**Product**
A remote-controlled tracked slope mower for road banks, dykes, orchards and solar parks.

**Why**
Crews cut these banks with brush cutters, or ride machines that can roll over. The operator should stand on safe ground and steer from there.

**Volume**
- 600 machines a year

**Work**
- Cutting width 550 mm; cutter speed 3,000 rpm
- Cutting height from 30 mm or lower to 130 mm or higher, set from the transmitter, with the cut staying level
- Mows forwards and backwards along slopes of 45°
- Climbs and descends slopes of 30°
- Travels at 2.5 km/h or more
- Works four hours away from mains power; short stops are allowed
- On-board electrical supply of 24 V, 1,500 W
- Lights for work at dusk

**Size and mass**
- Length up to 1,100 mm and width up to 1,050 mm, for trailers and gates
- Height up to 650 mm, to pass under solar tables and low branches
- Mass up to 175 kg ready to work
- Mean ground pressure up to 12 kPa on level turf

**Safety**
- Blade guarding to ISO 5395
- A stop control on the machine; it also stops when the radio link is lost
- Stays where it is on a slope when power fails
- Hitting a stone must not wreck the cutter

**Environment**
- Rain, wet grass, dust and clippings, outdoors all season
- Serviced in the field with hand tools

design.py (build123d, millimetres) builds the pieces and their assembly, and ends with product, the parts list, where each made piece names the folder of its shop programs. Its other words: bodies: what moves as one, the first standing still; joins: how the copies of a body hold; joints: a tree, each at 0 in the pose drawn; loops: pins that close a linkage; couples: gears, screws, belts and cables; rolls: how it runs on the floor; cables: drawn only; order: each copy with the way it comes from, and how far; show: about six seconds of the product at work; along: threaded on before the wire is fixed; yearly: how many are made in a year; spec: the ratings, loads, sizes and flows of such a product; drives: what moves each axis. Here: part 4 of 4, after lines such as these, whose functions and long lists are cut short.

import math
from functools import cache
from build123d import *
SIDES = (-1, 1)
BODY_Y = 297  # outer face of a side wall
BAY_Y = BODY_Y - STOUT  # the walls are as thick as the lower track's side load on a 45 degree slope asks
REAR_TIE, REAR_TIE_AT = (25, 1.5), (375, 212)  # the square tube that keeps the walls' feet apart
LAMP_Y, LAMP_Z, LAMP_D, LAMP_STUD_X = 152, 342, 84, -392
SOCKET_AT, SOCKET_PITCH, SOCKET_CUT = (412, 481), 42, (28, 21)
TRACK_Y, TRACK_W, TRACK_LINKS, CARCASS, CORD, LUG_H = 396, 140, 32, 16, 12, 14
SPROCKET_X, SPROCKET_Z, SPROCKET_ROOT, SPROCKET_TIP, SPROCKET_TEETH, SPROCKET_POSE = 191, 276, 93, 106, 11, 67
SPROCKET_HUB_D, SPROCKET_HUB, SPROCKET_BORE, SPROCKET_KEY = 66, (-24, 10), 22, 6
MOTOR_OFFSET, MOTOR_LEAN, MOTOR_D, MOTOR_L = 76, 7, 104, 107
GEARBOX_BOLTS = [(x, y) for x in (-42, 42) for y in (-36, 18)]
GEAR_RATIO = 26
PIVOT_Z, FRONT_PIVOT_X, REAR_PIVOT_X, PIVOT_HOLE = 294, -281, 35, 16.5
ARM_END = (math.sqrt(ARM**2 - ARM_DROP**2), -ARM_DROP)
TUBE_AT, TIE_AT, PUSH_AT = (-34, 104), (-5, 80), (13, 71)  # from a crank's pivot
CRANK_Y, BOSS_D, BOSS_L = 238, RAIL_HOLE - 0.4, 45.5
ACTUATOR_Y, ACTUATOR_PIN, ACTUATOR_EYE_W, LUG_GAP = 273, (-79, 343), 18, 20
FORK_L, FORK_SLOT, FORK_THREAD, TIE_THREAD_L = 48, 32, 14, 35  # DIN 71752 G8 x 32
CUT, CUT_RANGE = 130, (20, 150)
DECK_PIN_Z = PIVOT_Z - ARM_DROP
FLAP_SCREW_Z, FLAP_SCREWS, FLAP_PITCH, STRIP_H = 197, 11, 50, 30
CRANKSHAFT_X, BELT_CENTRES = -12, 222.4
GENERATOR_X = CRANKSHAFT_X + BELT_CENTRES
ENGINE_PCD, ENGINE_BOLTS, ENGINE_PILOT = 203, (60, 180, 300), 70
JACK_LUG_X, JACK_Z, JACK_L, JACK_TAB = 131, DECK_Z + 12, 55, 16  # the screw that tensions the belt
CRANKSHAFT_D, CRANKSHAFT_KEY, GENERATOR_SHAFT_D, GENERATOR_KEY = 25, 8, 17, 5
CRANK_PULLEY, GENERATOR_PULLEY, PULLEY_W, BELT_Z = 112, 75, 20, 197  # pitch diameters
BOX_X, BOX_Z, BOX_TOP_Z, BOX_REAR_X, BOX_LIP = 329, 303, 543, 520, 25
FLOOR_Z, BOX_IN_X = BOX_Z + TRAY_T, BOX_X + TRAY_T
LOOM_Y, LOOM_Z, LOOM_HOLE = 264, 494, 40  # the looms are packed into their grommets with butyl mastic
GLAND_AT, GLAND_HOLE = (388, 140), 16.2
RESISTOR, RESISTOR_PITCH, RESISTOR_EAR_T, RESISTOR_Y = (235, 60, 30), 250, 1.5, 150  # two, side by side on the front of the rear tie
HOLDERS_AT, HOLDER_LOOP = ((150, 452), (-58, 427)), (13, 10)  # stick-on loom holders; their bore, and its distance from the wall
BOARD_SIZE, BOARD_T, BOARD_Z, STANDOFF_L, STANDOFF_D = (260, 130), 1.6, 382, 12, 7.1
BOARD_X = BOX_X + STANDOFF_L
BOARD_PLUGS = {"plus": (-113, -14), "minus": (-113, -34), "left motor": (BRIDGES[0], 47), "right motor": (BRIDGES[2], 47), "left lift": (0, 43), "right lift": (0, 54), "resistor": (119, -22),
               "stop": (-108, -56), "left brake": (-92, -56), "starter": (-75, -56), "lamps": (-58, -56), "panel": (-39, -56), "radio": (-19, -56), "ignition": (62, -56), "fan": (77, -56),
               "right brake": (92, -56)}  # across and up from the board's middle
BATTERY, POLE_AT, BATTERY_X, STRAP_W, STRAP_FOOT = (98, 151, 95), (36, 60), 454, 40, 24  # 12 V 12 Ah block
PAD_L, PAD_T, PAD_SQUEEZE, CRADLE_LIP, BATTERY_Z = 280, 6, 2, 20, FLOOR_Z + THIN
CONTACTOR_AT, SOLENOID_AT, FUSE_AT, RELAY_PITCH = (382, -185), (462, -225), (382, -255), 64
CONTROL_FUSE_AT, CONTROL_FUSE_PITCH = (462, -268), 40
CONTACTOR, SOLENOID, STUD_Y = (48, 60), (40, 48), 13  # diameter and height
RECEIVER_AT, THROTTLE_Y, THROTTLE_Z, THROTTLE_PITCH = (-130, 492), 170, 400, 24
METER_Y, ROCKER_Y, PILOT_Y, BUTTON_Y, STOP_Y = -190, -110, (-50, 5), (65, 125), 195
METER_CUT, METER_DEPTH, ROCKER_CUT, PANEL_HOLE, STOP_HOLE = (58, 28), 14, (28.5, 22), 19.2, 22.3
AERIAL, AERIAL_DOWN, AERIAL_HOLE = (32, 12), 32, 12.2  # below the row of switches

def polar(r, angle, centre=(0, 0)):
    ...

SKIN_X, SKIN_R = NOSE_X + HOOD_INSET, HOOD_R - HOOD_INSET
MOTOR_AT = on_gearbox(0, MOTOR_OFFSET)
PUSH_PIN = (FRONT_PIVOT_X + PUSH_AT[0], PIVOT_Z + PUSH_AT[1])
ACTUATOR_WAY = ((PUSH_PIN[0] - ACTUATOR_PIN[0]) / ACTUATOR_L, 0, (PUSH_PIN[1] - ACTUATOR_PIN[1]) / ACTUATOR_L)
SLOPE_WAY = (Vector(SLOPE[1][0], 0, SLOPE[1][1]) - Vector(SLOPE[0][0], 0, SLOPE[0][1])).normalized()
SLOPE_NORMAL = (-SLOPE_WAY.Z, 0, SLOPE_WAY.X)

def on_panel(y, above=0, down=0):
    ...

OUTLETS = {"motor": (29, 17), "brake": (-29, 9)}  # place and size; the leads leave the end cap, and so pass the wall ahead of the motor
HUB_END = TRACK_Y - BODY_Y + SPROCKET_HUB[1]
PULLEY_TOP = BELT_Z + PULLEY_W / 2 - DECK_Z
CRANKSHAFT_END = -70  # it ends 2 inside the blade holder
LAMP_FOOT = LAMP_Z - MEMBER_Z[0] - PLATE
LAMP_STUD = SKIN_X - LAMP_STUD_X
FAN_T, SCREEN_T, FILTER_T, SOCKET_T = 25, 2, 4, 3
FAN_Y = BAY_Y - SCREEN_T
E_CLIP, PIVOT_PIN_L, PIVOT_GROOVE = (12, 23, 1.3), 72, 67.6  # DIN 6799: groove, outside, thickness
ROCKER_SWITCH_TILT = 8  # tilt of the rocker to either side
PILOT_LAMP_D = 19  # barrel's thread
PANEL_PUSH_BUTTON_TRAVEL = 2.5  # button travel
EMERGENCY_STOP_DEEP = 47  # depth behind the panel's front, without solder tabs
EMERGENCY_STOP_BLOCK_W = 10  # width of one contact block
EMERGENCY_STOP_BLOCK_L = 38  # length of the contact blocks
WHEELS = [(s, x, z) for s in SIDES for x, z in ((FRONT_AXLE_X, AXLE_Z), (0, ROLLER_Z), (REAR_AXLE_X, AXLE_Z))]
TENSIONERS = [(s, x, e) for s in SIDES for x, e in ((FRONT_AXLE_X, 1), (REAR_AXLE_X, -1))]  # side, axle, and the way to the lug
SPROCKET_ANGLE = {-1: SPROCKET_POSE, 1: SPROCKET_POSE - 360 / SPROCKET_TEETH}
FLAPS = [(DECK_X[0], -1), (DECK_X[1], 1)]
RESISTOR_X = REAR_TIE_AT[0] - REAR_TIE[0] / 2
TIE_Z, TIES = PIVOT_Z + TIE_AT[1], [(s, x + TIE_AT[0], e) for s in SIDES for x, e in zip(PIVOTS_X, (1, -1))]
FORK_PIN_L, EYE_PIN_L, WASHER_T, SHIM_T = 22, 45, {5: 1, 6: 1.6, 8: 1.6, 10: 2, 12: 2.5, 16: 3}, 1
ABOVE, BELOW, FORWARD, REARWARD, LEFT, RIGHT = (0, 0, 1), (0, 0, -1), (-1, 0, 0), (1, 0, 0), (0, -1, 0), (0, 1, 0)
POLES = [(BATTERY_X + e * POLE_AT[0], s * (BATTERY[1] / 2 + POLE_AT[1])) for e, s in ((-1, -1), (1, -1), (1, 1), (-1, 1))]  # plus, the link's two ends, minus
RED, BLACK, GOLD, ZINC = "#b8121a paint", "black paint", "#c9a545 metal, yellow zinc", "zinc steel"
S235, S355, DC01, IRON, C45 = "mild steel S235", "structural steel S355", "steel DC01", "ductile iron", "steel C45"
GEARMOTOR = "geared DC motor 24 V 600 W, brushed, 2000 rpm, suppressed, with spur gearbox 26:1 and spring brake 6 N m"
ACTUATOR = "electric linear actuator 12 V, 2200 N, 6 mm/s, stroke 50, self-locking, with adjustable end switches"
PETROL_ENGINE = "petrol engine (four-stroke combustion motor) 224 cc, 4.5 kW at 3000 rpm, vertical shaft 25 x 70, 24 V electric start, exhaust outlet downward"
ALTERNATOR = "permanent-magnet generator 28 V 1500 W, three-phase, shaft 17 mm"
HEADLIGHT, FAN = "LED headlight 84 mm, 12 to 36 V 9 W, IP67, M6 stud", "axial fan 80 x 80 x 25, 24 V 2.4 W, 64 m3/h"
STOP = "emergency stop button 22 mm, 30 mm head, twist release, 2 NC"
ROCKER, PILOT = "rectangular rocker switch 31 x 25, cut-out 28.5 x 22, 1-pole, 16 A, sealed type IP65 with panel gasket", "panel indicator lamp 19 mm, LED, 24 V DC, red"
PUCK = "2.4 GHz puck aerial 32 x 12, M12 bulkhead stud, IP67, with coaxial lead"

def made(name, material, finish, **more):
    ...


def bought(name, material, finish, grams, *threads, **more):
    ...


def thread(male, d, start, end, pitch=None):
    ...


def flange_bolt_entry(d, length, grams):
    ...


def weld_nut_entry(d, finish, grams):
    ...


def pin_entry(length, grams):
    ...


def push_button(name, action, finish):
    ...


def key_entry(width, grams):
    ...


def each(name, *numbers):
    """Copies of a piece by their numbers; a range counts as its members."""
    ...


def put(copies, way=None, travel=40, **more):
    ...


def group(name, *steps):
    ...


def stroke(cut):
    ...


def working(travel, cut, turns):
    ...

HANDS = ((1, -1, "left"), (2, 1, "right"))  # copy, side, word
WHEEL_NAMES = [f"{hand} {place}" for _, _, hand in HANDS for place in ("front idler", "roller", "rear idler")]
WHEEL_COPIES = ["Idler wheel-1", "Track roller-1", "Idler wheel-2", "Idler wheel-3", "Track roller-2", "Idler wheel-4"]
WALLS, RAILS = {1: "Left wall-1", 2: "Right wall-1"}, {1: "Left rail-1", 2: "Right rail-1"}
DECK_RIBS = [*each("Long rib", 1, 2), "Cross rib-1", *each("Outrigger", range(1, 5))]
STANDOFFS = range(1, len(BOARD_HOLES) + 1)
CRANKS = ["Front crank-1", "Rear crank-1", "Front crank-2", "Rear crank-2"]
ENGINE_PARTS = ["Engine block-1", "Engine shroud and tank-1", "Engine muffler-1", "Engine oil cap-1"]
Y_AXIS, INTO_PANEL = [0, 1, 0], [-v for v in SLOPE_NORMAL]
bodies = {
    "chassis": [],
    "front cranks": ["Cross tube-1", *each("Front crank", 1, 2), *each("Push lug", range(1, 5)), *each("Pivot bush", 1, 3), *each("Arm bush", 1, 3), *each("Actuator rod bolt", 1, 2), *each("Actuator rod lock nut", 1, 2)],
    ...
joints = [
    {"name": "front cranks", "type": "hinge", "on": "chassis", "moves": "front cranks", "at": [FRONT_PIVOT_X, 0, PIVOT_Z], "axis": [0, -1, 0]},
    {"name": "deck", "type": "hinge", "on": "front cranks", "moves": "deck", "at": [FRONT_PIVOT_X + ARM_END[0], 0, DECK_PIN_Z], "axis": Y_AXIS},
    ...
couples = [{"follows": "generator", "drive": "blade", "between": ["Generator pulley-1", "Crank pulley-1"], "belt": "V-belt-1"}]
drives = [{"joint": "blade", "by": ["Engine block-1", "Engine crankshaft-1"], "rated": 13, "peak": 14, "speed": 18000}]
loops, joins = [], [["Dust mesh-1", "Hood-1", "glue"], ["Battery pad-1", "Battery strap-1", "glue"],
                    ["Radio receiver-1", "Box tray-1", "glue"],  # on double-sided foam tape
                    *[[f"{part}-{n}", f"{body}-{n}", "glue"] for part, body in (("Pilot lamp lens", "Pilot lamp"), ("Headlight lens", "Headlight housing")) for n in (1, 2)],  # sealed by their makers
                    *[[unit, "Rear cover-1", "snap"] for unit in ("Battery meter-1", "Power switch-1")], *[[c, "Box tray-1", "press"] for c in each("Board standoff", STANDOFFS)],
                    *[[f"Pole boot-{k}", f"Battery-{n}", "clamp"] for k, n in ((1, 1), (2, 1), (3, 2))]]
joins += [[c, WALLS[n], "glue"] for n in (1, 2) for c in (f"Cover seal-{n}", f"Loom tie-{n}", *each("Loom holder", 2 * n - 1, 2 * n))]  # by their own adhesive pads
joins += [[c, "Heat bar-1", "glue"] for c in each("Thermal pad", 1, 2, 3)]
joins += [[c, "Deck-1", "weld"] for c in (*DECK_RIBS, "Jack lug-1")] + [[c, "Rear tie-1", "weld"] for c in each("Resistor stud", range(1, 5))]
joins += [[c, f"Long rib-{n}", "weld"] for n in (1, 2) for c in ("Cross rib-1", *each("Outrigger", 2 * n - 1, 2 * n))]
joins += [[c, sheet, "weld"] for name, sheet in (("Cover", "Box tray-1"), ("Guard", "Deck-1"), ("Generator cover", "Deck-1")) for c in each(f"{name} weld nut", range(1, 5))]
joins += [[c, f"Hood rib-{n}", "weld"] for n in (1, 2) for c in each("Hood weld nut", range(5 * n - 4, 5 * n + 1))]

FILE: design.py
for n, s, hand in HANDS:
    joins += [[WALLS[n], other, "weld"] for other in ("Cross member-1", "Box tray-1", "Rear tie-1", RAILS[n], f"Hood rest-{n}", f"Track beam-{n}", f"Front gusset-{n}", f"Rear gusset-{n}", *each("Pivot boss", 2 * n - 1, 2 * n))]
    joins += [[RAILS[n], other, "weld"] for other in ("Cross member-1", f"Actuator bracket-{n}", *each("Pivot boss", 2 * n - 1, 2 * n))]
    joins += [[f"Track beam-{n}", other, "weld"] for other in (f"Inner leg-{n}", f"Front gusset-{n}", f"Rear gusset-{n}", *each("Tension lug", 2 * n - 1, 2 * n))]
    joins += [["Cross tube-1", other, "weld"] for other in (f"Front crank-{n}", *each("Push lug", 2 * n - 1, 2 * n))] + [["Hood-1", f"Hood rib-{n}", "weld"]]
    bodies |= {f"{hand} sprocket": [f"{name}-{n}" for name in ("Gearbox output shaft", "Sprocket key", "Sprocket", "Sprocket washer", "Sprocket lock nut")], f"{hand} motor rotor": [f"Track motor rotor-{n}"],
               f"{hand} rear crank": [f"Rear crank-{n}", f"Pivot bush-{2 * n}", f"Arm bush-{2 * n}"],
               f"{hand} tie rod": [f"Tie rod-{n}", *[c for name in ("Fork end", "Fork nut", "Fork pin", "Fork pin washer", "Split pin") for c in each(name, 2 * n - 1, 2 * n)]],
               f"{hand} actuator": [f"Lift actuator {part}-{n}" for part in ("case", "motor", "end bell", "cap")], f"{hand} actuator rod": [f"Lift actuator rod-{n}"]}
    joints += [{"name": f"{hand} track", "type": "hinge", "on": "chassis", "moves": f"{hand} sprocket", "at": [SPROCKET_X, s * TRACK_Y, SPROCKET_Z], "axis": [0, -1, 0]},
               {"name": f"{hand} motor", "type": "hinge", "on": "chassis", "moves": f"{hand} motor rotor", "at": [MOTOR_AT[0], s * (BODY_Y - MOTOR_L / 2), MOTOR_AT[1]], "axis": [0, -1, 0]},
               {"name": f"{hand} rear crank", "type": "hinge", "on": "chassis", "moves": f"{hand} rear crank", "at": [REAR_PIVOT_X, s * CRANK_Y, PIVOT_Z], "axis": [0, -1, 0]},
               {"name": f"{hand} tie rod", "type": "hinge", "on": "front cranks", "moves": f"{hand} tie rod", "at": [FRONT_PIVOT_X + TIE_AT[0], s * CRANK_Y, TIE_Z], "axis": Y_AXIS},
               {"name": f"{hand} actuator eye", "type": "hinge", "on": "chassis", "moves": f"{hand} actuator", "at": [ACTUATOR_PIN[0], s * ACTUATOR_Y, ACTUATOR_PIN[1]], "axis": Y_AXIS},
               {"name": f"{hand} lift", "type": "slide", "on": f"{hand} actuator", "moves": f"{hand} actuator rod", "at": [PUSH_PIN[0], s * ACTUATOR_Y, PUSH_PIN[1]], "axis": list(ACTUATOR_WAY), "range": [stroke(cut) for cut in CUT_RANGE]}]
    loops += [{"between": [f"{hand} rear crank", "deck"], "at": [REAR_PIVOT_X + ARM_END[0], s * CRANK_Y, DECK_PIN_Z], "axis": Y_AXIS},
              {"between": [f"{hand} tie rod", f"{hand} rear crank"], "at": [REAR_PIVOT_X + TIE_AT[0], s * CRANK_Y, TIE_Z], "axis": Y_AXIS},
              {"between": [f"{hand} actuator rod", "front cranks"], "at": [PUSH_PIN[0], s * ACTUATOR_Y, PUSH_PIN[1]], "axis": Y_AXIS}]
    couples.append({"follows": f"{hand} motor", "drive": f"{hand} track", "ratio": GEAR_RATIO, "between": [f"Track motor rotor-{n}", f"Gearbox output shaft-{n}"], "unit": True})
    drives += [{"joint": f"{hand} track", "by": [f"Track motor stator-{n}", f"Track motor rotor-{n}"], "rated": 64, "peak": 124, "speed": 460, "brake": True},
               {"joint": f"{hand} lift", "by": [f"Lift actuator case-{n}", f"Lift actuator rod-{n}"], "rated": 2200, "peak": 2200, "speed": 6}]
for k, (name, copy, (s, x, z)) in enumerate(zip(WHEEL_NAMES, WHEEL_COPIES, WHEELS), 1):
    n, _, hand = HANDS[s > 0]
    bodies[name] = [copy, *each("Circlip", 2 * k - 1, 2 * k), *each("Wheel bearing 2RS outer ring", 2 * k - 1, 2 * k)]
    joints.append({"name": name, "type": "hinge", "on": "chassis", "moves": name, "at": [x, s * TRACK_Y, z], "axis": [0, -1, 0]})
    if x:
        couples.append({"follows": name, "drive": f"{hand} track", "between": [copy, f"Sprocket-{n}"], "belt": f"Rubber track-{n}"})
    joins += [[f"Wheel bearing 2RS outer ring-{b}", copy, "press"] for b in (2 * k - 1, 2 * k)]
for k, crank_copy in enumerate(CRANKS, 1):
    joins += [[f"Pivot bush-{k}", crank_copy, "press"], [f"Arm bush-{k}", crank_copy, "press"], [f"Deck lug-{k}", "Deck-1", "weld"], [f"Tension rod-{k}", f"Tension yoke-{k}", "weld"]]


def side_steps(n, s, hand):
    """One side of the chassis, welded in its jig."""
    out, inside = (0, s, 0), (0, -s, 0)
    return group(f"{hand} side", put(f"Track beam-{n}"), put(f"Inner leg-{n}", BELOW, 80), put(each("Tension lug", 2 * n - 1, 2 * n), out), put(WALLS[n], inside),
                 put([f"Front gusset-{n}", f"Rear gusset-{n}"], out, 160), put(each("Pivot boss", 2 * n - 1, 2 * n), inside), put([RAILS[n], f"Hood rest-{n}"], inside, 50), put(f"Actuator bracket-{n}", inside))


def wheel_steps(k):
    s, x, z = WHEELS[k - 1]
    out, inside = (0, s, 0), (0, -s, 0)
    rings = [[f"Wheel bearing 2RS {part} ring-{b}" for part in ("inner", "outer")] for b in (2 * k - 1, 2 * k)]
    steps = [group(WHEEL_NAMES[k - 1], put(WHEEL_COPIES[k - 1]), put(rings[0], out, 50), put(f"Circlip-{2 * k - 1}", out, 30), put(f"Axle sleeve-{k}", inside, 60),
                   put(f"Bearing spacer-{k}", out), put(rings[1], out), put(f"Circlip-{2 * k}", out, 15), put(f"Axle collar-{k}", out, 25)),
             put(f"@{WHEEL_NAMES[k - 1]}", BELOW, 120)]
    if x:
        t = int(WHEEL_COPIES[k - 1][-1])
        toward, away = (TENSIONERS[t - 1][2], 0, 0), (-TENSIONERS[t - 1][2], 0, 0)
        steps += [group(f"tensioner {t}", put(f"Tension yoke-{t}"), put(f"Tension rod-{t}", toward, 10), put(f"Tension nut-{t}", toward, 65), put(f"Tension washer-{t}", toward, 55)),
                  put(f"@tensioner {t}", away, 55), put(f"Tension washer-{t + 4}", toward), put(f"Tension nut-{t + 4}", toward)]
    return steps + [put(f"Axle bolt-{k}", out, 115), put(f"Axle washer-{k}", inside, 28), put(f"Axle lock nut-{k}", inside, 26)]


def drive_steps(n, s, hand):
    out, (kx, kz) = (0, s, 0), polar(1, SPROCKET_ANGLE[s])
    return [put([f"{name}-{n}" for name in ("Gearbox case", "Gearbox output shaft", "Track motor stator", "Track motor rotor", "Track motor brake")], out, 120),
            put(each("Gearbox bolt, thread lock", range(4 * n - 3, 4 * n + 1)), (0, -s, 0), 20), put(f"Sprocket key-{n}", (kx, 0, kz), 10),
            put(f"Sprocket-{n}", out, 80), put(f"Sprocket washer-{n}", out), put(f"Sprocket lock nut-{n}", out)]


def pivot_steps(n, s, hand):
    pair, out, inside = (2 * n - 1, 2 * n), (0, s, 0), (0, -s, 0)
    return [group(f"{hand} rear crank", put(f"Rear crank-{n}"), put(f"Pivot bush-{2 * n}", out, 10), put(f"Arm bush-{2 * n}", inside, 10)), put(f"@{hand} rear crank", inside, 30),
            put(each("Pivot shim", *pair), ABOVE, 30), put(each("Pivot pin", *pair), out, 75), put(each("Pivot shim", *[k + 4 for k in pair]), inside, 15),
            put(each("Pivot washer", *pair), inside, 15), put(each("Pivot clip", *pair), ABOVE, 25), put(each("Arm sleeve", *pair), inside, 20)]


def flap_steps(n):
    e, row = FLAPS[n - 1][1], range((n - 1) * FLAP_SCREWS + 1, n * FLAP_SCREWS + 1)
    return [*[put(copies, (e, 0, 0)) for copies in (f"Flap-{n}", f"Clamp strip-{n}", each("Flap washer", row), each("Flap screw", row))], put(each("Flap lock nut", row), (-e, 0, 0), 10)]


def lift_steps(n, s, hand):
    pair, out, inside = (2 * n - 1, 2 * n), (0, s, 0), (0, -s, 0)
    return [put(each("Deck bolt", *pair), inside, 42), put(each("Arm washer", *pair), out, 16), put(each("Deck lock nut", *pair), out, 14),
            group(f"{hand} tie rod", put(f"Tie rod-{n}"), *[put(f"{name}-{k}", way, 25) for k, way in zip(pair, (FORWARD, REARWARD)) for name in ("Fork nut", "Fork end")]),
            put([f"Lift actuator {part}-{n}" for part in ("case", "motor", "end bell", "cap", "rod")], ABOVE, 100), put(f"Actuator eye spacer-{n}", path=[[25, 0, 0], [0, 0, 30], [0, -90 * s, 0], [0, 0, 200]]),
            put(f"Actuator rod lock nut-{n}", ABOVE, 80), put([f"Actuator rod bolt-{n}", f"Actuator eye pin-{n}"], out, 50), put(f"Eye pin washer-{n}", inside, 8), put(f"Split pin-{n + 4}", in_place="opened"),
            put(f"@{hand} tie rod", ABOVE, 50), put(each("Fork pin", *pair), inside, 25), put(each("Fork pin washer", *pair), out, 8), put(each("Split pin", *pair), in_place="opened")]


order = [
    group("tray", put("Box tray-1"), put("Cover weld nut-1", REARWARD, 10), put(each("Cover weld nut", 2, 3, 4), FORWARD, 10), put(each("Board standoff", STANDOFFS), FORWARD, 15)),
    group("rear tie", put("Rear tie-1"), put(each("Resistor stud", range(1, 5)), FORWARD, 15)),
    put("Cross member-1"), side_steps(*HANDS[0]), put("@left side", LEFT), put("@tray", RIGHT, 20), put("@rear tie", RIGHT, 20), side_steps(*HANDS[1]), put("@right side", RIGHT),
    *[put(copies, FORWARD, 15) for copies in (each("Brake resistor", 1, 2), each("Resistor washer", range(1, 5)), each("Resistor lock nut", range(1, 5)))],
    *[step for k in range(1, 7) for step in wheel_steps(k)],
    *[step for hand in HANDS for step in drive_steps(*hand)],
    group("front cranks", put("Cross tube-1"), *[put(copy, (0, s, 0), 60) for n, s, _ in HANDS for copy in (f"Front crank-{n}", *each("Push lug", 2 * n - 1, 2 * n))],
          *[put(f"{name}-{2 * n - 1}", (0, e * s, 0), 8) for n, s, _ in HANDS for name, e in (("Pivot bush", 1), ("Arm bush", -1))]),
    put("@front cranks", ABOVE, 320),
    *[step for hand in HANDS for step in pivot_steps(*hand)],
    group("deck", put("Deck-1"), put(each("Guard weld nut", range(1, 5)), ABOVE), put(each("Generator cover weld nut", range(1, 5)), BELOW), put([*each("Deck lug", range(1, 5)), "Jack lug-1"], ABOVE),
          put(DECK_RIBS[2], BELOW, 95), put(DECK_RIBS[:2], BELOW, 95), put(DECK_RIBS[3:], BELOW, 95),
          *[step for n, s, _ in HANDS for step in (put(each("Deck glide", 2 * n - 1, 2 * n), (0, s, 0), 15), put(each("Glide lock nut", 2 * n - 1, 2 * n), (0, -s, 0), 12))],
          put(["Generator case-1", "Generator rotor-1"], ABOVE), put(each("Generator bolt", 1, 2), BELOW), put(each("Generator washer", 1, 2), ABOVE), put(each("Generator lock nut", 1, 2), ABOVE),
          group("jack", put("Jack screw-1"), put("Jack nut-1", REARWARD)), put("@jack", FORWARD, 30),
          put([*ENGINE_PARTS, "Engine crankshaft-1"], ABOVE, 70), put(each("Engine bolt, thread lock", 1, 2, 3), BELOW),
          put(["Crankshaft key-1", "Generator key-1"], REARWARD, 10),
          put(["Crank pulley-1", "Generator pulley-1"], BELOW, 60), put("Pulley washer-1", BELOW), put("Pulley bolt, thread lock-1", BELOW), put("V-belt-1", in_place="wound"),  # laid on with the generator slid forward
          put("Belt guard-1", BELOW, 70), put(each("Guard bolt, thread lock", range(1, 5)), BELOW), put("Blade hub-1", BELOW),
          group("blades", put("Blade holder-1"), put(each("Blade", 1, 2), BELOW), put(each("Blade bolt", 1, 2), BELOW), put(each("Blade lock nut", 1, 2), ABOVE)),
          put("@blades", BELOW), put("Crankshaft washer-1", BELOW), put([*each("Holder bolt, thread lock", 1, 2), "Crankshaft bolt, thread lock-1"], BELOW),
          put("Generator cover-1", ABOVE, 220), put(each("Generator cover bolt, thread lock", range(1, 5)), ABOVE),
          *flap_steps(1), *flap_steps(2)),
    put("@deck", BELOW, 400),
    *[step for hand in HANDS for step in lift_steps(*hand)],
    put(each("Rubber track", 1, 2), in_place="wound"),  # levered over the wheels with both idlers slid in
    put(each("Loom grommet", 1, 2), REARWARD, 20),  # folded by hand, it springs open in the hole
    put("Hand throttle-1", ABOVE, 160), put(each("Throttle screw, thread lock", 1, 2), REARWARD, 15),
    put(each("Clip screw", 1, 2), FORWARD, 15), put(each("Loom clip", 1, 2), REARWARD, 15), put(each("Clip lock nut", 1, 2), REARWARD, 15),
    put("Cable gland-1", BELOW, 15), put("Cable gland nut-1", ABOVE, 15), put("Heat bar-1", REARWARD, 15), put(each("Thermal pad", 1, 2, 3), REARWARD, 15),
    put(["Control board-1", "Radio receiver-1"], REARWARD), put(each("Board screw, thread lock", STANDOFFS), path=[[50, 0, 0], [0, 0, 240]]),
    put(["Charge regulator-1", "Main contactor-1", "Starter solenoid-1", "Main fuse-1", "Control fuse-1"], ABOVE, 60), put(each("Floor screw", range(3, 13)), ABOVE, 260), put(each("Floor lock nut", range(3, 13)), BELOW, 15),
    *[put(copy, path=[[0, -35 * s, 0], [0, 0, 140]]) for n, s, _ in HANDS for copy in (f"Loom tie-{n}", *each("Loom holder", 2 * n - 1, 2 * n))],
    *[put(f"Cover seal-{n}", (0, -s, 0), 15) for n, s, _ in HANDS],
    put("Fan screen-1", LEFT, 20), put(["Fan frame-1", "Fan rotor-1"], (0, -1, 0), 20), put(each("Fan screw", range(1, 5)), (0, 1, 0)), put(each("Fan lock nut", range(1, 5)), (0, -1, 0), 15),
    put(["Vent filter-1", "Charging socket-1"], (0, -1, 0)), put([*each("Filter screw, thread lock", range(1, 5)), *each("Socket screw, thread lock", 1, 2)], (0, -1, 0)),
    put("Battery cradle-1", ABOVE, 250), put("Battery-1", ABOVE, 250), put("Battery-2", ABOVE, 250), group("strap", put("Battery strap-1"), put("Battery pad-1", BELOW)), put("@strap", ABOVE, 120),
    put(each("Floor screw", 1, 2), ABOVE, 15), put(each("Floor lock nut", 1, 2), BELOW, 15), put(each("Pole boot", 1, 2, 3), ABOVE, 15),
    group("cover", put("Rear cover-1"), put(["Battery meter-1", "Aerial-1"], SLOPE_NORMAL), put("Aerial nut-1", INTO_PANEL, 15), put(["Power switch-1", "Power switch rocker-1"], SLOPE_NORMAL),
          *[put([f"Pilot lamp{part}-{n}" for part in ("", " lens", " leads")], SLOPE_NORMAL, 50) for n in (1, 2)],
          *[put([f"{name}-1", f"{name} {part}-1"], SLOPE_NORMAL) for name, part in (("Light switch", "button"), ("Start switch", "button"), ("Emergency stop", "head"))],
          put([*each("Pilot lamp nut", 1, 2), "Light switch nut-1", "Start switch nut-1", "Emergency stop nut-1"], INTO_PANEL, 45), put("Emergency stop contacts-1", INTO_PANEL, 10)),
    put("@cover", ABOVE, 250), put("Cover screw, thread lock-1", FORWARD, 15), put(each("Cover screw, thread lock", 2, 3, 4), REARWARD, 15),
    *[put([f"Headlight {part}-{n}" for part in ("housing", "reflector", "lens")], ABOVE, 60) for n in (1, 2)], put(each("Headlight lock nut", 1, 2), BELOW, 20),
    *[group(f"{hand} rib", put(f"Hood rib-{n}"), put(each("Hood weld nut", range(5 * n - 4, 5 * n + 1)), (0, -s, 0), 10)) for n, s, hand in HANDS],
    group("hood", put("Hood-1"), *[put(f"@{hand} rib", (0, s, 0), 15) for _, s, hand in HANDS], put("Dust mesh-1", (0.5, 0, -0.866), 30)), put("@hood", FORWARD, 400),
    *[put(each("Hood bolt, thread lock", range(5 * n - 4, 5 * n + 1)), (0, s, 0), 20) for n, s, _ in HANDS],
]


# ---------------------------------------------------------------- cables
def cable(d, finish, first_way, last_way, *points):
    """Points lie on the chassis, or are (body, point). Between its ends the cable runs evenly through them."""
    points = [point if isinstance(point[0], str) else ("chassis", point) for point in points]
    legs = [Vector(b) - Vector(a) for (_, a), (_, b) in zip(points, points[1:])]
    ways = [Vector(first_way), *[a / a.length**2 + b / b.length**2 for a, b in zip(legs, legs[1:])], Vector(last_way)]
    return {"d": d, "finish": finish, "through": [[body, [round(v, 1) for v in point], [round(v, 3) for v in way.normalized()]] for (body, point), way in zip(points, ways)]}


def plug(name, across=0, height=2):
    y, z = BOARD_PLUGS[name]
    return BOARD_X + BOARD_T + height, y + across, BOARD_Z + z


def through_grommet(s, across, up):
    return [(BOX_X + x, s * (LOOM_Y + across), LOOM_Z + up) for x in (18, 1, -12)]


def through_holder(s, k, up):
    x, z = HOLDERS_AT[k]
    return [(x + along, s * (BAY_Y - HOLDER_LOOP[1]), z + up) for along in (6, -6)]


def behind_panel(y, depth, down=0):
    return tuple(on_panel(y, -depth, down))


def on_stop(s, end, out=0, across=0):
    """A point so far out of a screw terminal of the stop button's contact on side s, at its upper (-1) or lower (1) end."""
    return behind_panel(STOP_Y + s * EMERGENCY_STOP_BLOCK_W / 2 + across, EMERGENCY_STOP_DEEP - 8, end * (EMERGENCY_STOP_BLOCK_L / 2 - 6 + out))


def on_motor(s, lead):
    return MOTOR_AT[0] + OUTLETS[lead][0], s * (BODY_Y - MOTOR_L), MOTOR_AT[1]


PLUS, MINUS, SHEATH = "red plastic", "black plastic", "black rubber"
POLE_Z = BATTERY_Z + BATTERY[2] + 5
BATTERY_PLUS, LINK_START, LINK_END, BATTERY_MINUS = [(x, y, POLE_Z) for x, y in POLES]
FUSE_IN, FUSE_OUT = [(FUSE_AT[0] + e * 16, FUSE_AT[1], FLOOR_Z + 24) for e in (1, -1)]
CONTROL_IN, CONTROL_OUT = [(CONTROL_FUSE_AT[0] + e * 7, CONTROL_FUSE_AT[1], FLOOR_Z + 24) for e in SIDES]
CONTACTOR_IN, CONTACTOR_OUT = [(CONTACTOR_AT[0], CONTACTOR_AT[1] + s * STUD_Y, FLOOR_Z + CONTACTOR[1] + 12) for s in SIDES]
SOLENOID_OUT, SOLENOID_IN = [(SOLENOID_AT[0], SOLENOID_AT[1] + s * STUD_Y, FLOOR_Z + SOLENOID[1] + 12) for s in SIDES]
INLET_PLUS, INLET_MINUS = plug("plus", height=13), plug("minus", height=13)
COIL = (CONTACTOR_AT[0], CONTACTOR_AT[1] + CONTACTOR[0] / 2, FLOOR_Z + 24)
SOCKET_BACK = (SOCKET_AT[0], 22 - BODY_Y, SOCKET_AT[1])
REGULATOR_TOP = FLOOR_Z + 38
LAMP_BACK = SKIN_X + 27
UP_SLOPE = tuple(-SLOPE_WAY)

# Rails
#   24 V, 100 A fuse, 16 mm2: two 12 V 12 Ah blocks in series. Through the 150 A contactor it reaches the starter solenoid and, by M6 terminals of 180 A, the board's bridges (72 A rated, 130 A peak).
#   Generator and regulator give up to 60 A to that rail at 27.4 V. That is the blocks' float voltage, at which they limit their own current; a 3 A mains charger fills them.
#   24 V, 5 A control fuse, 1.5 mm2: the charging socket, and the stop circuit through power switch and emergency stop (2.8 A running, 4.1 A with every load on).
#   The stop button has two contacts, which each switch 3 A and carry 10 A. One feeds the contactor's coil (0.5 A), which returns by the board's stop plug.
#   The other feeds, by that plug, brakes, ignition relay, starter coil, lamps, fan, 12 V 0.5 A (gate drivers) and 5 V 0.1 A (controller, receiver): 2.3 A running.
#   Nothing joins that rail to the bridges' side of the contactor. So either switch cuts the drives, sets the brakes and stops the engine, even while the motors generate downhill.
# Loads and inputs
#   Track motors, 31 A rated and 60 A peak: a MOSFET bridge and two 85 A screw terminals each; 2 x 6 mm2 in conduit. They have no encoders; each bridge has a shunt and a thermistor.
#   Brake resistors, two in parallel, 24 A together: the board's chopper switches them in from 28.8 V, and keeps the 650 W of a 30 degree descent from the batteries; XT60 plug, 2 x 2.5 mm2, and 2 x 1.5 mm2 from one to the other, both in silicone.
#   Track brakes, 0.6 A each, released by current: one low-side switch; 2 x 0.33 mm2.
#   Lift actuators, 4 A each: the third bridge at half duty; 2 x 1 mm2. Their end switches are inside them.
#   Starter, 24 V, 30 A for seconds: from the solenoid; the engine's earth lead is its return. The controller works it only while the track brakes are set, and so draw nothing.
#   Headlights, 0.8 A, and the starter solenoid's coil, 1.3 A: a low-side switch each. Fan, 0.1 A: runs whenever the board has power.
#   Ignition: the board's relay earths it at rest, so the engine stops with the board, on loss of the radio signal, and at a tilt of 55 degrees.
#   Tilt: an accelerometer on the board. The controller ramps the drives, keeps backing down slow, and neither climbs nor turns further uphill than 35 degrees nose up.
#   Receiver: 5 V and one pulse train; its aerial stands outside, on the rear cover. Light and start switches, meter, power and fault lamps: the panel plug.
cables = [
    # battery circuit
    cable(8, PLUS, RIGHT, RIGHT, LINK_START, LINK_END),
    cable(8, PLUS, LEFT, BELOW, BATTERY_PLUS, (418, -165, POLE_Z), (412, -228, 394), FUSE_IN),
    cable(8, PLUS, ABOVE, (0.3, 1, -0.1), FUSE_OUT, (368, -245, 363), (375, -222, 379), CONTACTOR_IN),
    cable(8, PLUS, (-0.7, 1, -0.1), RIGHT, CONTACTOR_OUT, INLET_PLUS),
    cable(8, MINUS, (-0.6, -1, 0.1), FORWARD, BATTERY_MINUS, (396, 85, 402), (394, 0, 372), (395, -70, 352), (384, -104, 348), INLET_MINUS),
    cable(7, PLUS, ABOVE, BELOW, (425, 200, REGULATOR_TOP), (420, 192, 400), (404, 140, 436), (402, -130, 436), (388, -186, 416), CONTACTOR_IN),
    cable(7, MINUS, ABOVE, (-0.3, -1, -0.2), (445, 200, REGULATOR_TOP), (440, 196, 385), (428, 168, 410), BATTERY_MINUS),
    cable(6, PLUS, (1, 0, 0.2), (1, -0.7, -0.3), CONTACTOR_OUT, (422, -182, 381), SOLENOID_IN),
    cable(8, PLUS, (0, -0.3, 1), (0.3, 0, -1), FUSE_OUT, (382, -266, 362), (420, -270, 366), CONTROL_IN),
    # charging socket and stop circuit
    cable(3, PLUS, RIGHT, BELOW, SOCKET_BACK, (430, -252, 460), (465, -262, 390), CONTROL_OUT),
    cable(3, MINUS, RIGHT, BELOW, SOCKET_BACK, (395, -225, 472), (350, -150, 460), (338.5, -70, 454), (338.5, 0, 454), (338.5, 200, 457), (340, 240, 457), (362, 262, 440), (400, 250, 400), (420, 236, REGULATOR_TOP)),
    cable(3, PLUS, ABOVE, SLOPE_NORMAL, CONTROL_OUT, (478, -262, 380), (476, -205, 420), (440, -140, 436), behind_panel(ROCKER_Y, 50), behind_panel(ROCKER_Y, 25)),
    *[cable(3, PLUS, INTO_PANEL, UP_SLOPE, behind_panel(ROCKER_Y + 10, 25, 2 * s), behind_panel(ROCKER_Y + 30, 42, 14 + 2 * s), behind_panel(ROCKER_Y + 70, 44, 18 + 2 * s), behind_panel(STOP_Y - 70, 44, 26 + 2 * s),
            on_stop(s, 1, 20 + 3 * s, -14), on_stop(s, 1, 8), on_stop(s, 1)) for s in SIDES],
    cable(3, PLUS, UP_SLOPE, (0, -1, -0.3), on_stop(-1, -1), on_stop(-1, -1, 8), on_stop(-1, -1, 19, -14), (426, 135, 456), (420, 80, 446), (418, -50, 444), (412, -96, 424), (396, -128, 400), (389, -138, 352), COIL),
    cable(3, PLUS, UP_SLOPE, FORWARD, on_stop(1, -1), on_stop(1, -1, 8), on_stop(1, -1, 24, -20), (425, 135, 461), (417, 80, 449), (414, -50, 446), (409, -92, 423), (394, -121, 398), (385, -128, 352), (368, -117, 332), plug("stop", -2)),
    cable(3, MINUS, REARWARD, LEFT, plug("stop", 2), (364, -109, 322), (378, -128, 322), COIL),
    cable(8, SHEATH, REARWARD, LEFT, plug("resistor", height=8), (380, 132, 349), (*GLAND_AT, FLOOR_Z + 10), (*GLAND_AT, BOX_Z - 8), (*GLAND_AT, BOX_Z - 26), (390, 131, 250), (390, 95, 241), (382, 40, 239),
          (RESISTOR_X - RESISTOR[2] / 2, RESISTOR[0] / 2 - RESISTOR_Y, REAR_TIE_AT[1] + 18)),
    cable(7, SHEATH, LEFT, LEFT, *[(RESISTOR_X - RESISTOR[2] / 2, s * (RESISTOR_Y - RESISTOR[0] / 2), REAR_TIE_AT[1] - 18) for s in (1, -1)]),
    # panel, radio, fan and starter solenoid
    *[cable(3, SHEATH, REARWARD, SLOPE_NORMAL, plug("panel", 2.5 * k - 5), (372, 3.2 * k - 45, 334), (386, 3.2 * k - 45, 365), (390, 3.2 * k - 45, 405), (412, 0.7 * y - 12, 430), behind_panel(y + lead, 62), behind_panel(y + lead, depth))
      for k, (y, lead, depth) in enumerate(((METER_Y, 0, METER_DEPTH), *[(y, PILOT_LAMP_D / 5, 42) for y in PILOT_Y], *[(y, 0, 36) for y in BUTTON_Y]))],
    cable(3, SHEATH, REARWARD, LEFT, plug("radio"), (368, -19, 334), (384, -19, 365), (386, -14, 460), (358, -45, 490), (339, RECEIVER_AT[0] + 23.5, RECEIVER_AT[1])),
    cable(3, MINUS, LEFT, SLOPE_NORMAL, (339, RECEIVER_AT[0] - 23.5, RECEIVER_AT[1]), (356, -175, 496), (388, -150, 496), (440, -55, 448), behind_panel(-6, 42, AERIAL_DOWN), behind_panel(0, 10.5, AERIAL_DOWN)),  # aerial
    cable(3, SHEATH, REARWARD, RIGHT, plug("fan"), (364, 88, 327), (368, 150, 335), (385, 225, 364), (398, FAN_Y - FAN_T, 372)),
    cable(4, SHEATH, REARWARD, (0.3, -1, 0), plug("starter"), (368, -82, 322), (384, -120, 314), (404, -160, 314), (432, -188, 320), (SOLENOID_AT[0] - 8, SOLENOID_AT[1] + 18.3, 322)),
    # track motors, their brakes, and the lift actuators
    *[cable(13, SHEATH, REARWARD, (0, s, 0), plug(f"{hand} motor", height=8), (390, s * 92, 436), (411, s * 130, 452), (412, s * 200, 470), (388, s * 250, 484), *through_grommet(s, 3.5, -8),
            (268, s * 247, 466), (246, s * 196, 446), (229, s * 156, 418), (218, s * 153, 376), on_motor(s, "motor")) for _, s, hand in HANDS],
    *[cable(4, SHEATH, REARWARD, (0, s, 0), plug(f"{hand} brake"), (372, s * 98, 334), (384, s * 122, 385), (384, s * 170, 460), (382, s * 235, 490), (366, s * 268, 496), *through_grommet(s, 11, 2),
            (265, s * 262, 488), (205, s * 218, 448), (165, s * 172, 398), (154, s * 168, 364), on_motor(s, "brake")) for _, s, hand in HANDS],
    *[cable(5.5, SHEATH, REARWARD, (-0.4, 0, -1), plug(f"{hand} lift"), (378, s * 6, 448), (388, s * 60, 476), (380, s * 200, 500), (368, s * 256, 504), *through_grommet(s, 3, 11), (270, s * 270, 497), (205, s * 279, 466), *through_holder(s, 0, -3.1),
            (50, s * 280, 432), *through_holder(s, 1, -3.1), (-82, s * 278, 419), (f"{hand} actuator", (-95, s * ACTUATOR_Y, 403))) for _, s, hand in HANDS],
    # headlights
    cable(6, SHEATH, REARWARD, FORWARD, plug("lamps"), (376, -60, 335), (388, -85, 390), (392, -140, 462), (394, -228, 494), (372, -266, 501), *through_grommet(-1, 9, 7), (270, -276, 502), (205, -281, 473), *through_holder(-1, 0, 3), (50, -281, 439),
          *through_holder(-1, 1, 3), (-120, -275, 430), (-200, -258, 430), (-285, -242, 438), (-335, -225, 428), (-358, -212, 400), (-348, -198, 368), (-342, -178, 351), (-355, -161, 344), (LAMP_BACK, -LAMP_Y - 4, LAMP_Z)),
    cable(5, SHEATH, REARWARD, FORWARD, (LAMP_BACK, 6 - LAMP_Y, LAMP_Z), (-352, -118, 336), (-350, 0, 322), (-352, 124, 336), (LAMP_BACK, LAMP_Y, LAMP_Z)),
    # to the deck, each with a free loop for the lift: starter, engine earth, ignition, generator, throttle
    cable(8, SHEATH, (-0.4, -0.2, 1), (0.5, 1, 0), SOLENOID_OUT, (440, -248, 420), (395, -254, 480), *through_grommet(-1, -9, 3), (250, -235, 485), (120, -205, 450), (-20, -205, 425), (-85, -206, 375),
          ("deck", (-12, -200, 300)), ("deck", (CRANKSHAFT_X + 38, -149.7, 290))),
    cable(8, SHEATH, (0, 0.5, 1), (0.3, -1, 0), BATTERY_MINUS, (416, 165, 450), (400, 225, 494), *through_grommet(1, -5, 10), (250, 235, 496), (120, 215, 466), (10, 207, 448), (-52, 205, 385),
          ("deck", (-38, 180, 296)), ("deck", (CRANKSHAFT_X - 10, 91.4, 280))),
    cable(3, SHEATH, REARWARD, (0.3, -1, 0), plug("ignition"), (378, 64, 334), (390, 100, 385), (388, 165, 462), (376, 235, 494), *through_grommet(1, 2, 3), (250, 244, 490), (120, 222, 462), (10, 214, 446), (-50, 212, 385),
          ("deck", (-30, 180, 304)), ("deck", (CRANKSHAFT_X - 10, 91.4, 292))),
    cable(13, SHEATH, ABOVE, (0.6, -1, 0), (455, 245, REGULATOR_TOP), (445, 244, 420), (402, 248, 478), *through_grommet(1, -8.5, -2), (250, 225, 478), (120, 195, 440), (35, 200, 408), (8, 200, 345),
          ("deck", (70, 172, 292)), ("deck", (140, 104, 292)), ("deck", (GENERATOR_X - 28.3, 47.2, 292))),
    cable(5, SHEATH, BELOW, (-0.67, -0.74, 0), (BOX_X - 54, THROTTLE_Y, THROTTLE_Z - 32), (282, 172, 310), (262, 180, 262), (205, 200, 252), (135, 204, 252),
          ("deck", (88, 162, 256)), ("deck", (76, 118, 286)), ("deck", (CRANKSHAFT_X + 62, 68, 318))),
]

product = {
    "name": "Remote-controlled tracked slope mower",
    "yearly": 600,
    "pieces": {
        **made("Left wall", S355, RED), **made("Right wall", S355, RED),  # S355MC, the grade for tight bends
        **{k: v for name in ("Cross member", "Box tray", "Left rail", "Right rail", "Rear tie", "Actuator bracket", "Hood rest", "Pivot boss", "Track beam", "Inner leg", "Front gusset", "Rear gusset", "Tension lug", "Hood rib")
           for k, v in made(name, S235, RED).items()},
        **{k: v for name in ("Cross tube", "Front crank", "Rear crank", "Push lug", "Deck", "Long rib", "Cross rib", "Outrigger", "Deck lug", "Jack lug", "Clamp strip") for k, v in made(name, S235, BLACK).items()},
        **made("Hood", DC01, RED), **made("Rear cover", DC01, RED), **made("Belt guard", DC01, BLACK), **made("Generator cover", DC01, BLACK), **made("Battery strap", DC01, BLACK), **made("Battery cradle", DC01, BLACK),
        **made("Dust mesh", "fabric", "#7d2024 fabric"), **made("Flap", "rubber NR", "black rubber"), **made("Battery pad", "foam", "black foam"),
        **made("Idler wheel", IRON, BLACK), **made("Track roller", IRON, BLACK), **made("Sprocket", IRON, BLACK),
        **made("Axle sleeve", C45, ZINC), **made("Bearing spacer", C45, ZINC), **made("Axle collar", C45, ZINC), **made("Arm sleeve", C45, ZINC),
        **made("Tension yoke", S235, "blackened steel"), **made("Tension rod", S235, "blackened steel"), **made("Tie rod", S235, ZINC),
        **made("Crank pulley", C45, ZINC), **made("Generator pulley", C45, ZINC), **made("Blade hub", C45, ZINC), **made("Blade holder", S355, ZINC),
        **made("Blade", "alloy steel 42CrMo4", BLACK),
        **made("Control board", "FR4", "green"), **made("Heat bar", "aluminium 6063-T6", "aluminium"),

        "Rubber track": bought("rubber track belt 140 x 60 x 32, steel cord and forged cores", "rubber", "#26282c rubber", 9000, flexible=True),
        "Gearbox case": bought(GEARMOTOR, "aluminium", "aluminium", 1300, *[thread(False, 8, (x, y, 0), (x, y, 13.5)) for x, y in GEARBOX_BOLTS]),
        "Gearbox output shaft": bought(GEARMOTOR, "steel", "steel", 1100, thread(True, 12, HUB_END + 1, HUB_END + 19)),
        "Track motor stator": bought(GEARMOTOR, "steel", "#2c3138 paint", 2000),
        "Track motor rotor": bought(GEARMOTOR, "steel and copper", "copper", 1700),
        "Track motor brake": bought(GEARMOTOR, "aluminium", "aluminium", 500),
        "Lift actuator case": bought(ACTUATOR, "aluminium", "aluminium", 450),
        "Lift actuator motor": bought(ACTUATOR, "steel", "#34424c paint", 240),
        "Lift actuator end bell": bought(ACTUATOR, "zinc", "zinc steel", 20),
        "Lift actuator cap": bought(ACTUATOR, "pa6", "black plastic", 15),
        "Lift actuator rod": bought(ACTUATOR, "aluminium", "aluminium", 120),
        "Engine block": bought(PETROL_ENGINE, "aluminium", "#2b2c2e paint", 7200, *[thread(False, 8, (*polar(ENGINE_PCD / 2, a), 0), (*polar(ENGINE_PCD / 2, a), 20)) for a in ENGINE_BOLTS]),
        "Engine shroud and tank": bought(PETROL_ENGINE, "pa6", "black plastic", 2200),
        "Engine crankshaft": bought(PETROL_ENGINE, "steel", "steel", 4700, thread(False, 10, CRANKSHAFT_END, CRANKSHAFT_END + 24)),
        "Engine muffler": bought(PETROL_ENGINE, "steel", "blackened steel", 920),

        "Engine oil cap": bought(PETROL_ENGINE, "pa6", "orange plastic", 30),
        "Generator case": bought(ALTERNATOR, "aluminium", "dark grey paint", 2000),
        "Generator rotor": bought(ALTERNATOR, "steel", "steel", 1300, thread(False, 6, PULLEY_TOP - PULLEY_W + 0.5, PULLEY_TOP - PULLEY_W + 14.5)),
        "V-belt": bought("cogged V-belt AX, 13 x 8, inside length 710", "rubber", "black rubber", 78, flexible=True),
        "Hand throttle": bought("hand throttle lever with Bowden cable", "pa6", "dark grey plastic", 160, *[thread(False, 5, (0, 0, s * THROTTLE_PITCH / 2), (-12, 0, s * THROTTLE_PITCH / 2)) for s in SIDES]),
        "Headlight housing": bought(HEADLIGHT, "aluminium", "black paint", 140, thread(True, 6, (LAMP_FOOT + 1, 0, LAMP_STUD), (LAMP_FOOT + 16, 0, LAMP_STUD))),
        "Headlight reflector": bought(HEADLIGHT, "pc", "chrome", 25),
        "Headlight lens": bought(HEADLIGHT, "pc", "clear", 15),
        "Battery": bought("sealed lead-acid battery 12 V 12 Ah, M5 terminals", "abs", "black plastic", 3600),
        "Charge regulator": bought("three-phase rectifier and charge regulator 60 A, constant voltage, set to 27.4 V", "aluminium", "aluminium", 420),
        "Main contactor": bought("DC contactor 24 V coil, 150 A continuous", "pa6", "black plastic", 340),
        "Brake resistor": bought("aluminium-clad braking resistor 2.4 ohm, 400 W continuous, 265 x 60 x 30, IP65", "aluminium", "aluminium", 700),
        "Starter solenoid": bought("starter solenoid 24 V coil, 150 A", "steel", GOLD, 190),
        "Main fuse": bought("MIDI fuse 100 A in a covered bolt-down holder", "pa6", "black plastic", 50),
        "Control fuse": bought("blade fuse 5 A in a covered bolt-down holder", "pa6", "black plastic", 14),
        "Radio receiver": bought("radio receiver 2.4 GHz, 6 channels, 5 V, fail-safe, with aerial socket, as a set with its two-stick transmitter", "abs", "black plastic", 15),  # the operator carries the transmitter
        "Aerial": bought(PUCK, "abs", "black plastic", 22, thread(True, 12, -0.5, -10, 1)), "Aerial nut": bought(PUCK, "nickel brass", "nickel", 3, thread(False, 12, 0, 3, 1)),
        "Cable gland": {"bought": "GLAND M16", "finish": "black plastic"}, "Cable gland nut": bought("nylon backnut M16 x 1.5, 22 across flats", "pa6", "black plastic", 1.3, thread(False, 16, 0, 4.5, 1.5)),
        "Thermal pad": bought("thermal gap pad 68 x 25 x 2, insulating, 3 W/mK, adhesive on one side", "silicone", "grey rubber", 9, flexible=True),
        "Pole boot": bought("insulating boot for an M5 battery terminal", "rubber EPDM", "red rubber", 2, flexible=True),
        "Cover seal": bought("self-adhesive EPDM D-profile seal 9 x 8, cut to 345", "rubber EPDM", "black rubber", 12, flexible=True),
        "Fan screen": bought("fan filter screen 80 mm, stainless gauze in a frame", "pa6", "black plastic", 8),
        "Deck glide": bought("nylon glide 25 x 7.5 with M6 x 12 stud", "pa6", "black plastic", 7, thread(True, 6, -1, -12)),
        "Fan frame": bought(FAN, "pbt, glass-filled", "black plastic", 44), "Fan rotor": bought(FAN, "pbt, glass-filled", "black plastic", 30),
        "Vent filter": bought("fan filter guard 92 mm with screen", "pa6", "black plastic", 25),
        "Charging socket": bought("capped charging socket, 3 pins, 30 V 10 A, fused", "pa6", "black plastic", 22),
        "Battery meter": bought("snap-in battery meter 24 V, sealed front IP65 with panel gasket", "abs", "black plastic", 25),
        "Power switch": bought(ROCKER, "pa66", "black plastic", 9.4), "Power switch rocker": bought(ROCKER, "pa66", "red plastic", 3.1),
        "Pilot lamp": bought(PILOT, "brass, nickel-plated", "nickel", 34.1, thread(True, 19, 0, -26, 1)), "Pilot lamp lens": bought(PILOT, "pc", "red plastic", 0.67),
        "Pilot lamp nut": bought(PILOT, "brass, nickel-plated", "nickel", 3.5, thread(False, 19, -2, -5, 1)), "Pilot lamp leads": bought(PILOT, "copper in pvc", "black plastic", 0.63),
        **push_button("Light switch", "latching", "stainless steel"), **push_button("Start switch", "momentary", "green paint"),
        "Emergency stop": bought(STOP, "pa6", "black plastic", 14, thread(True, 22, -13, -0.5, 1.5)), "Emergency stop head": bought(STOP, "pa6", "red plastic", 9),
        "Emergency stop nut": bought(STOP, "pa6", "grey plastic", 4, thread(False, 22, -8, -2, 1.5)), "Emergency stop contacts": bought(STOP, "pa6", "grey plastic", 28),
        "Loom grommet": bought("rubber grommet for a 40 mm hole, 40 x 32, 2 mm panel", "rubber", "black rubber", 7, flexible=True),
        "Loom clip": bought("nylon P-clip 12 x 12", "pa66", "black plastic", 2),
        "Loom holder": bought("self-adhesive tie mount 28 x 28 with cable tie 4.8 x 120", "pa66", "black plastic", 3),
        "Loom tie": bought("self-adhesive tie mount 28 x 28 with cable tie 4.8 x 200", "pa66", "black plastic", 3.5),

        "Wheel bearing 2RS inner ring": {"bought": "BEARING 6204"}, "Wheel bearing 2RS outer ring": {"bought": "BEARING 6204"},  # ordered as 6204-2RS
        "Circlip": bought("bore circlip DIN 472 47 x 1.75, groove 49.5 x 1.85", "spring steel", "blackened spring steel", 6.5, flexible=True),
        "Pivot bush": bought("flanged sintered bush 16 x 22 x 8, flange 28 x 3", "sintered bronze SINT-A50, oil-soaked", "bronze", 14),
        "Arm bush": bought("flanged sintered bush 12 x 18 x 8, flange 24 x 3", "sintered bronze SINT-A50, oil-soaked", "bronze", 11),
        "Fork end": bought("fork end DIN 71752 G8 x 32, M8", "free-cutting steel", GOLD, 50, thread(False, 8, (FORK_L, 0, 0), (FORK_SLOT, 0, 0))),
        "Fork pin": pin_entry(FORK_PIN_L, 12), "Actuator eye pin": pin_entry(EYE_PIN_L, 21),
        "Actuator rod bolt": bought("hex bolt ISO 4014 M8 x 40, class 10.9", "alloy steel 10.9", "blackened steel", 21, thread(True, 8, -18, -40)),
        "Pivot pin": bought(f"headed hinge pin 16 x {PIVOT_PIN_L} with ring groove, zinc-plated", "free-cutting steel", GOLD, 126), "Pivot clip": {"bought": "DIN6799 12"},
        "Split pin": bought("opened split pin ISO1234 2 x 16, in 8 mm pin, zinc-plated steel", "mild steel", ZINC, 0.416, flexible=True),  # its legs are bent for good
        "Actuator eye spacer": bought("spacer sleeve 8.2 x 14 x 9", "steel", ZINC, 7),
        "Sprocket key": key_entry(SPROCKET_KEY, 8), "Crankshaft key": key_entry(CRANKSHAFT_KEY, 17), "Generator key": key_entry(GENERATOR_KEY, 3),
        "Blade bolt": bought("mower blade shoulder bolt M12 x 25, shoulder 20 x 5.3, low head, class 10.9", "alloy steel 10.9", "blackened steel", 62, thread(True, 12, -5, -25)),
        "Generator bolt": bought("carriage bolt M8 x 30, DIN 603, class 8.8, zinc plated", "steel, class 8.8", ZINC, 18, thread(True, 8, -8, -30)),
        "Resistor stud": bought("weld stud M5 x 12, ISO 13918 PT, steel 4.8, copper plated", S235, "copper plated steel", 1.62, thread(True, 5, 2, 12)),
        **{f"{name} bolt, thread lock": flange_bolt_entry(6, 12, 7.5) for name in ("Guard", "Generator cover")}, "Hood bolt, thread lock": flange_bolt_entry(6, 16, 8.3),
        "Hood weld nut": weld_nut_entry(6, RED, 3), "Cover weld nut": weld_nut_entry(5, RED, 2), **{f"{name} weld nut": weld_nut_entry(6, BLACK, 3) for name in ("Guard", "Generator cover")},
        "Engine bolt, thread lock": flange_bolt_entry(8, 20, 19), "Deck bolt": flange_bolt_entry(8, 40, 25), "Jack screw": {"bought": f"ISO4017 M8x{JACK_L}"}, "Pulley bolt, thread lock": {"bought": "ISO7380 M6x12"},
        "Holder bolt, thread lock": flange_bolt_entry(10, 20, 30), "Crankshaft bolt, thread lock": flange_bolt_entry(10, 25, 33), "Axle bolt": flange_bolt_entry(12, 110, 122),
        "Gearbox bolt, thread lock": {"bought": "ISO4017 M8x16"}, "Flap screw": {"bought": "ISO4762 M6x20", "finish": ZINC},
        **{f"{name} screw, thread lock": {"bought": f"ISO7045 {size}"} for name, size in (("Board", "M4x8"), ("Socket", "M4x8"), ("Filter", "M4x10"), ("Cover", "M5x10"), ("Throttle", "M5x12"))},
        **{f"{name} screw": {"bought": f"ISO7045 {size}"} for name, size in (("Fan", "M4x40"), ("Clip", "M5x12"), ("Floor", "M5x14"))},
        **{f"{name} lock nut": {"bought": f"ISO10511 M{d}"} for name, d in (("Axle", 12), ("Sprocket", 12), ("Blade", 12), ("Actuator rod", 8), ("Deck", 8), ("Generator", 8), ("Headlight", 6), ("Flap", 6), ("Glide", 6),
                                                                         ("Clip", 5), ("Floor", 5), ("Resistor", 5), ("Fan", 4))},
        "Tension nut": {"bought": "ISO4032 M10", "finish": "blackened steel"}, "Fork nut": {"bought": "ISO4032 M8"}, "Jack nut": {"bought": "ISO4032 M8"},
        **{f"{name} washer": {"bought": f"ISO7089 M{d}"} for name, d in (("Axle", 12), ("Tension", 10), ("Pivot", 16), ("Eye pin", 8), ("Generator", 8), ("Resistor", 5))}, "Flap washer": {"bought": "ISO7089 M6", "finish": GOLD},
        "Arm washer": bought("large washer ISO 7093 M8 x 24, 300 HV", "steel", ZINC, 6.2), "Crankshaft washer": bought("heavy washer DIN 6340 10.5 x 28 x 4, hardened to 350 HV", "hardened steel", "blackened steel", 17),
        "Pivot shim": bought("shim ring 16 x 22 x 2, steel, DIN 988", "steel", "steel", 2.8), "Fork pin washer": bought("shim ring 8 x 14 x 1, steel, DIN 988", "steel", "steel", 0.8),
        "Sprocket washer": bought("large washer ISO 7093 M12 x 37", "steel", "blackened steel", 22), "Pulley washer": bought("penny washer M6 x 25", "steel", ZINC, 5),
        "Board standoff": {"bought": f"STANDOFF M4x{STANDOFF_L}", "finish": RED},  # pressed in flush before the tray is coated
    },
    "bodies": bodies,
    "joins": joins,
    "joints": joints,
    "loops": loops,
    "couples": couples,
    "drives": drives,
    "rolls": {"along": [-1, 0, 0], "wheels": []},  # the two tracks carry and drive it, and steer it by their difference; no wheel meets the ground
    "cables": cables,
    "order": order,
    "show": [
        {"move": {"power": 2 * ROCKER_SWITCH_TILT, "lights": PANEL_PUSH_BUTTON_TRAVEL}, "seconds": 0.3},
        {"light": True, "seconds": 0.2},
        {"move": working(0, 40, 2), "seconds": 1.5},
        {"move": working(600, 40, 7), "seconds": 2, "steady": True},
        {"move": working(600, 150, 10), "seconds": 1.2},
        {"move": working(0, CUT, 14), "seconds": 1.5, "steady": True},
    ],
    # Slopes of 45 degrees are mown along the contour, to and fro without turning; it tips sideways at 57.
    # Nose up it would tip at 48 with the deck lowest and 42 with it highest, so the controller allows 35.
    "spec": {"size": [930, 920, None], "grams": 138000, "volts": 24, "watts": 1500, "use": "vehicle, outdoor", "rpm": 3000},
}
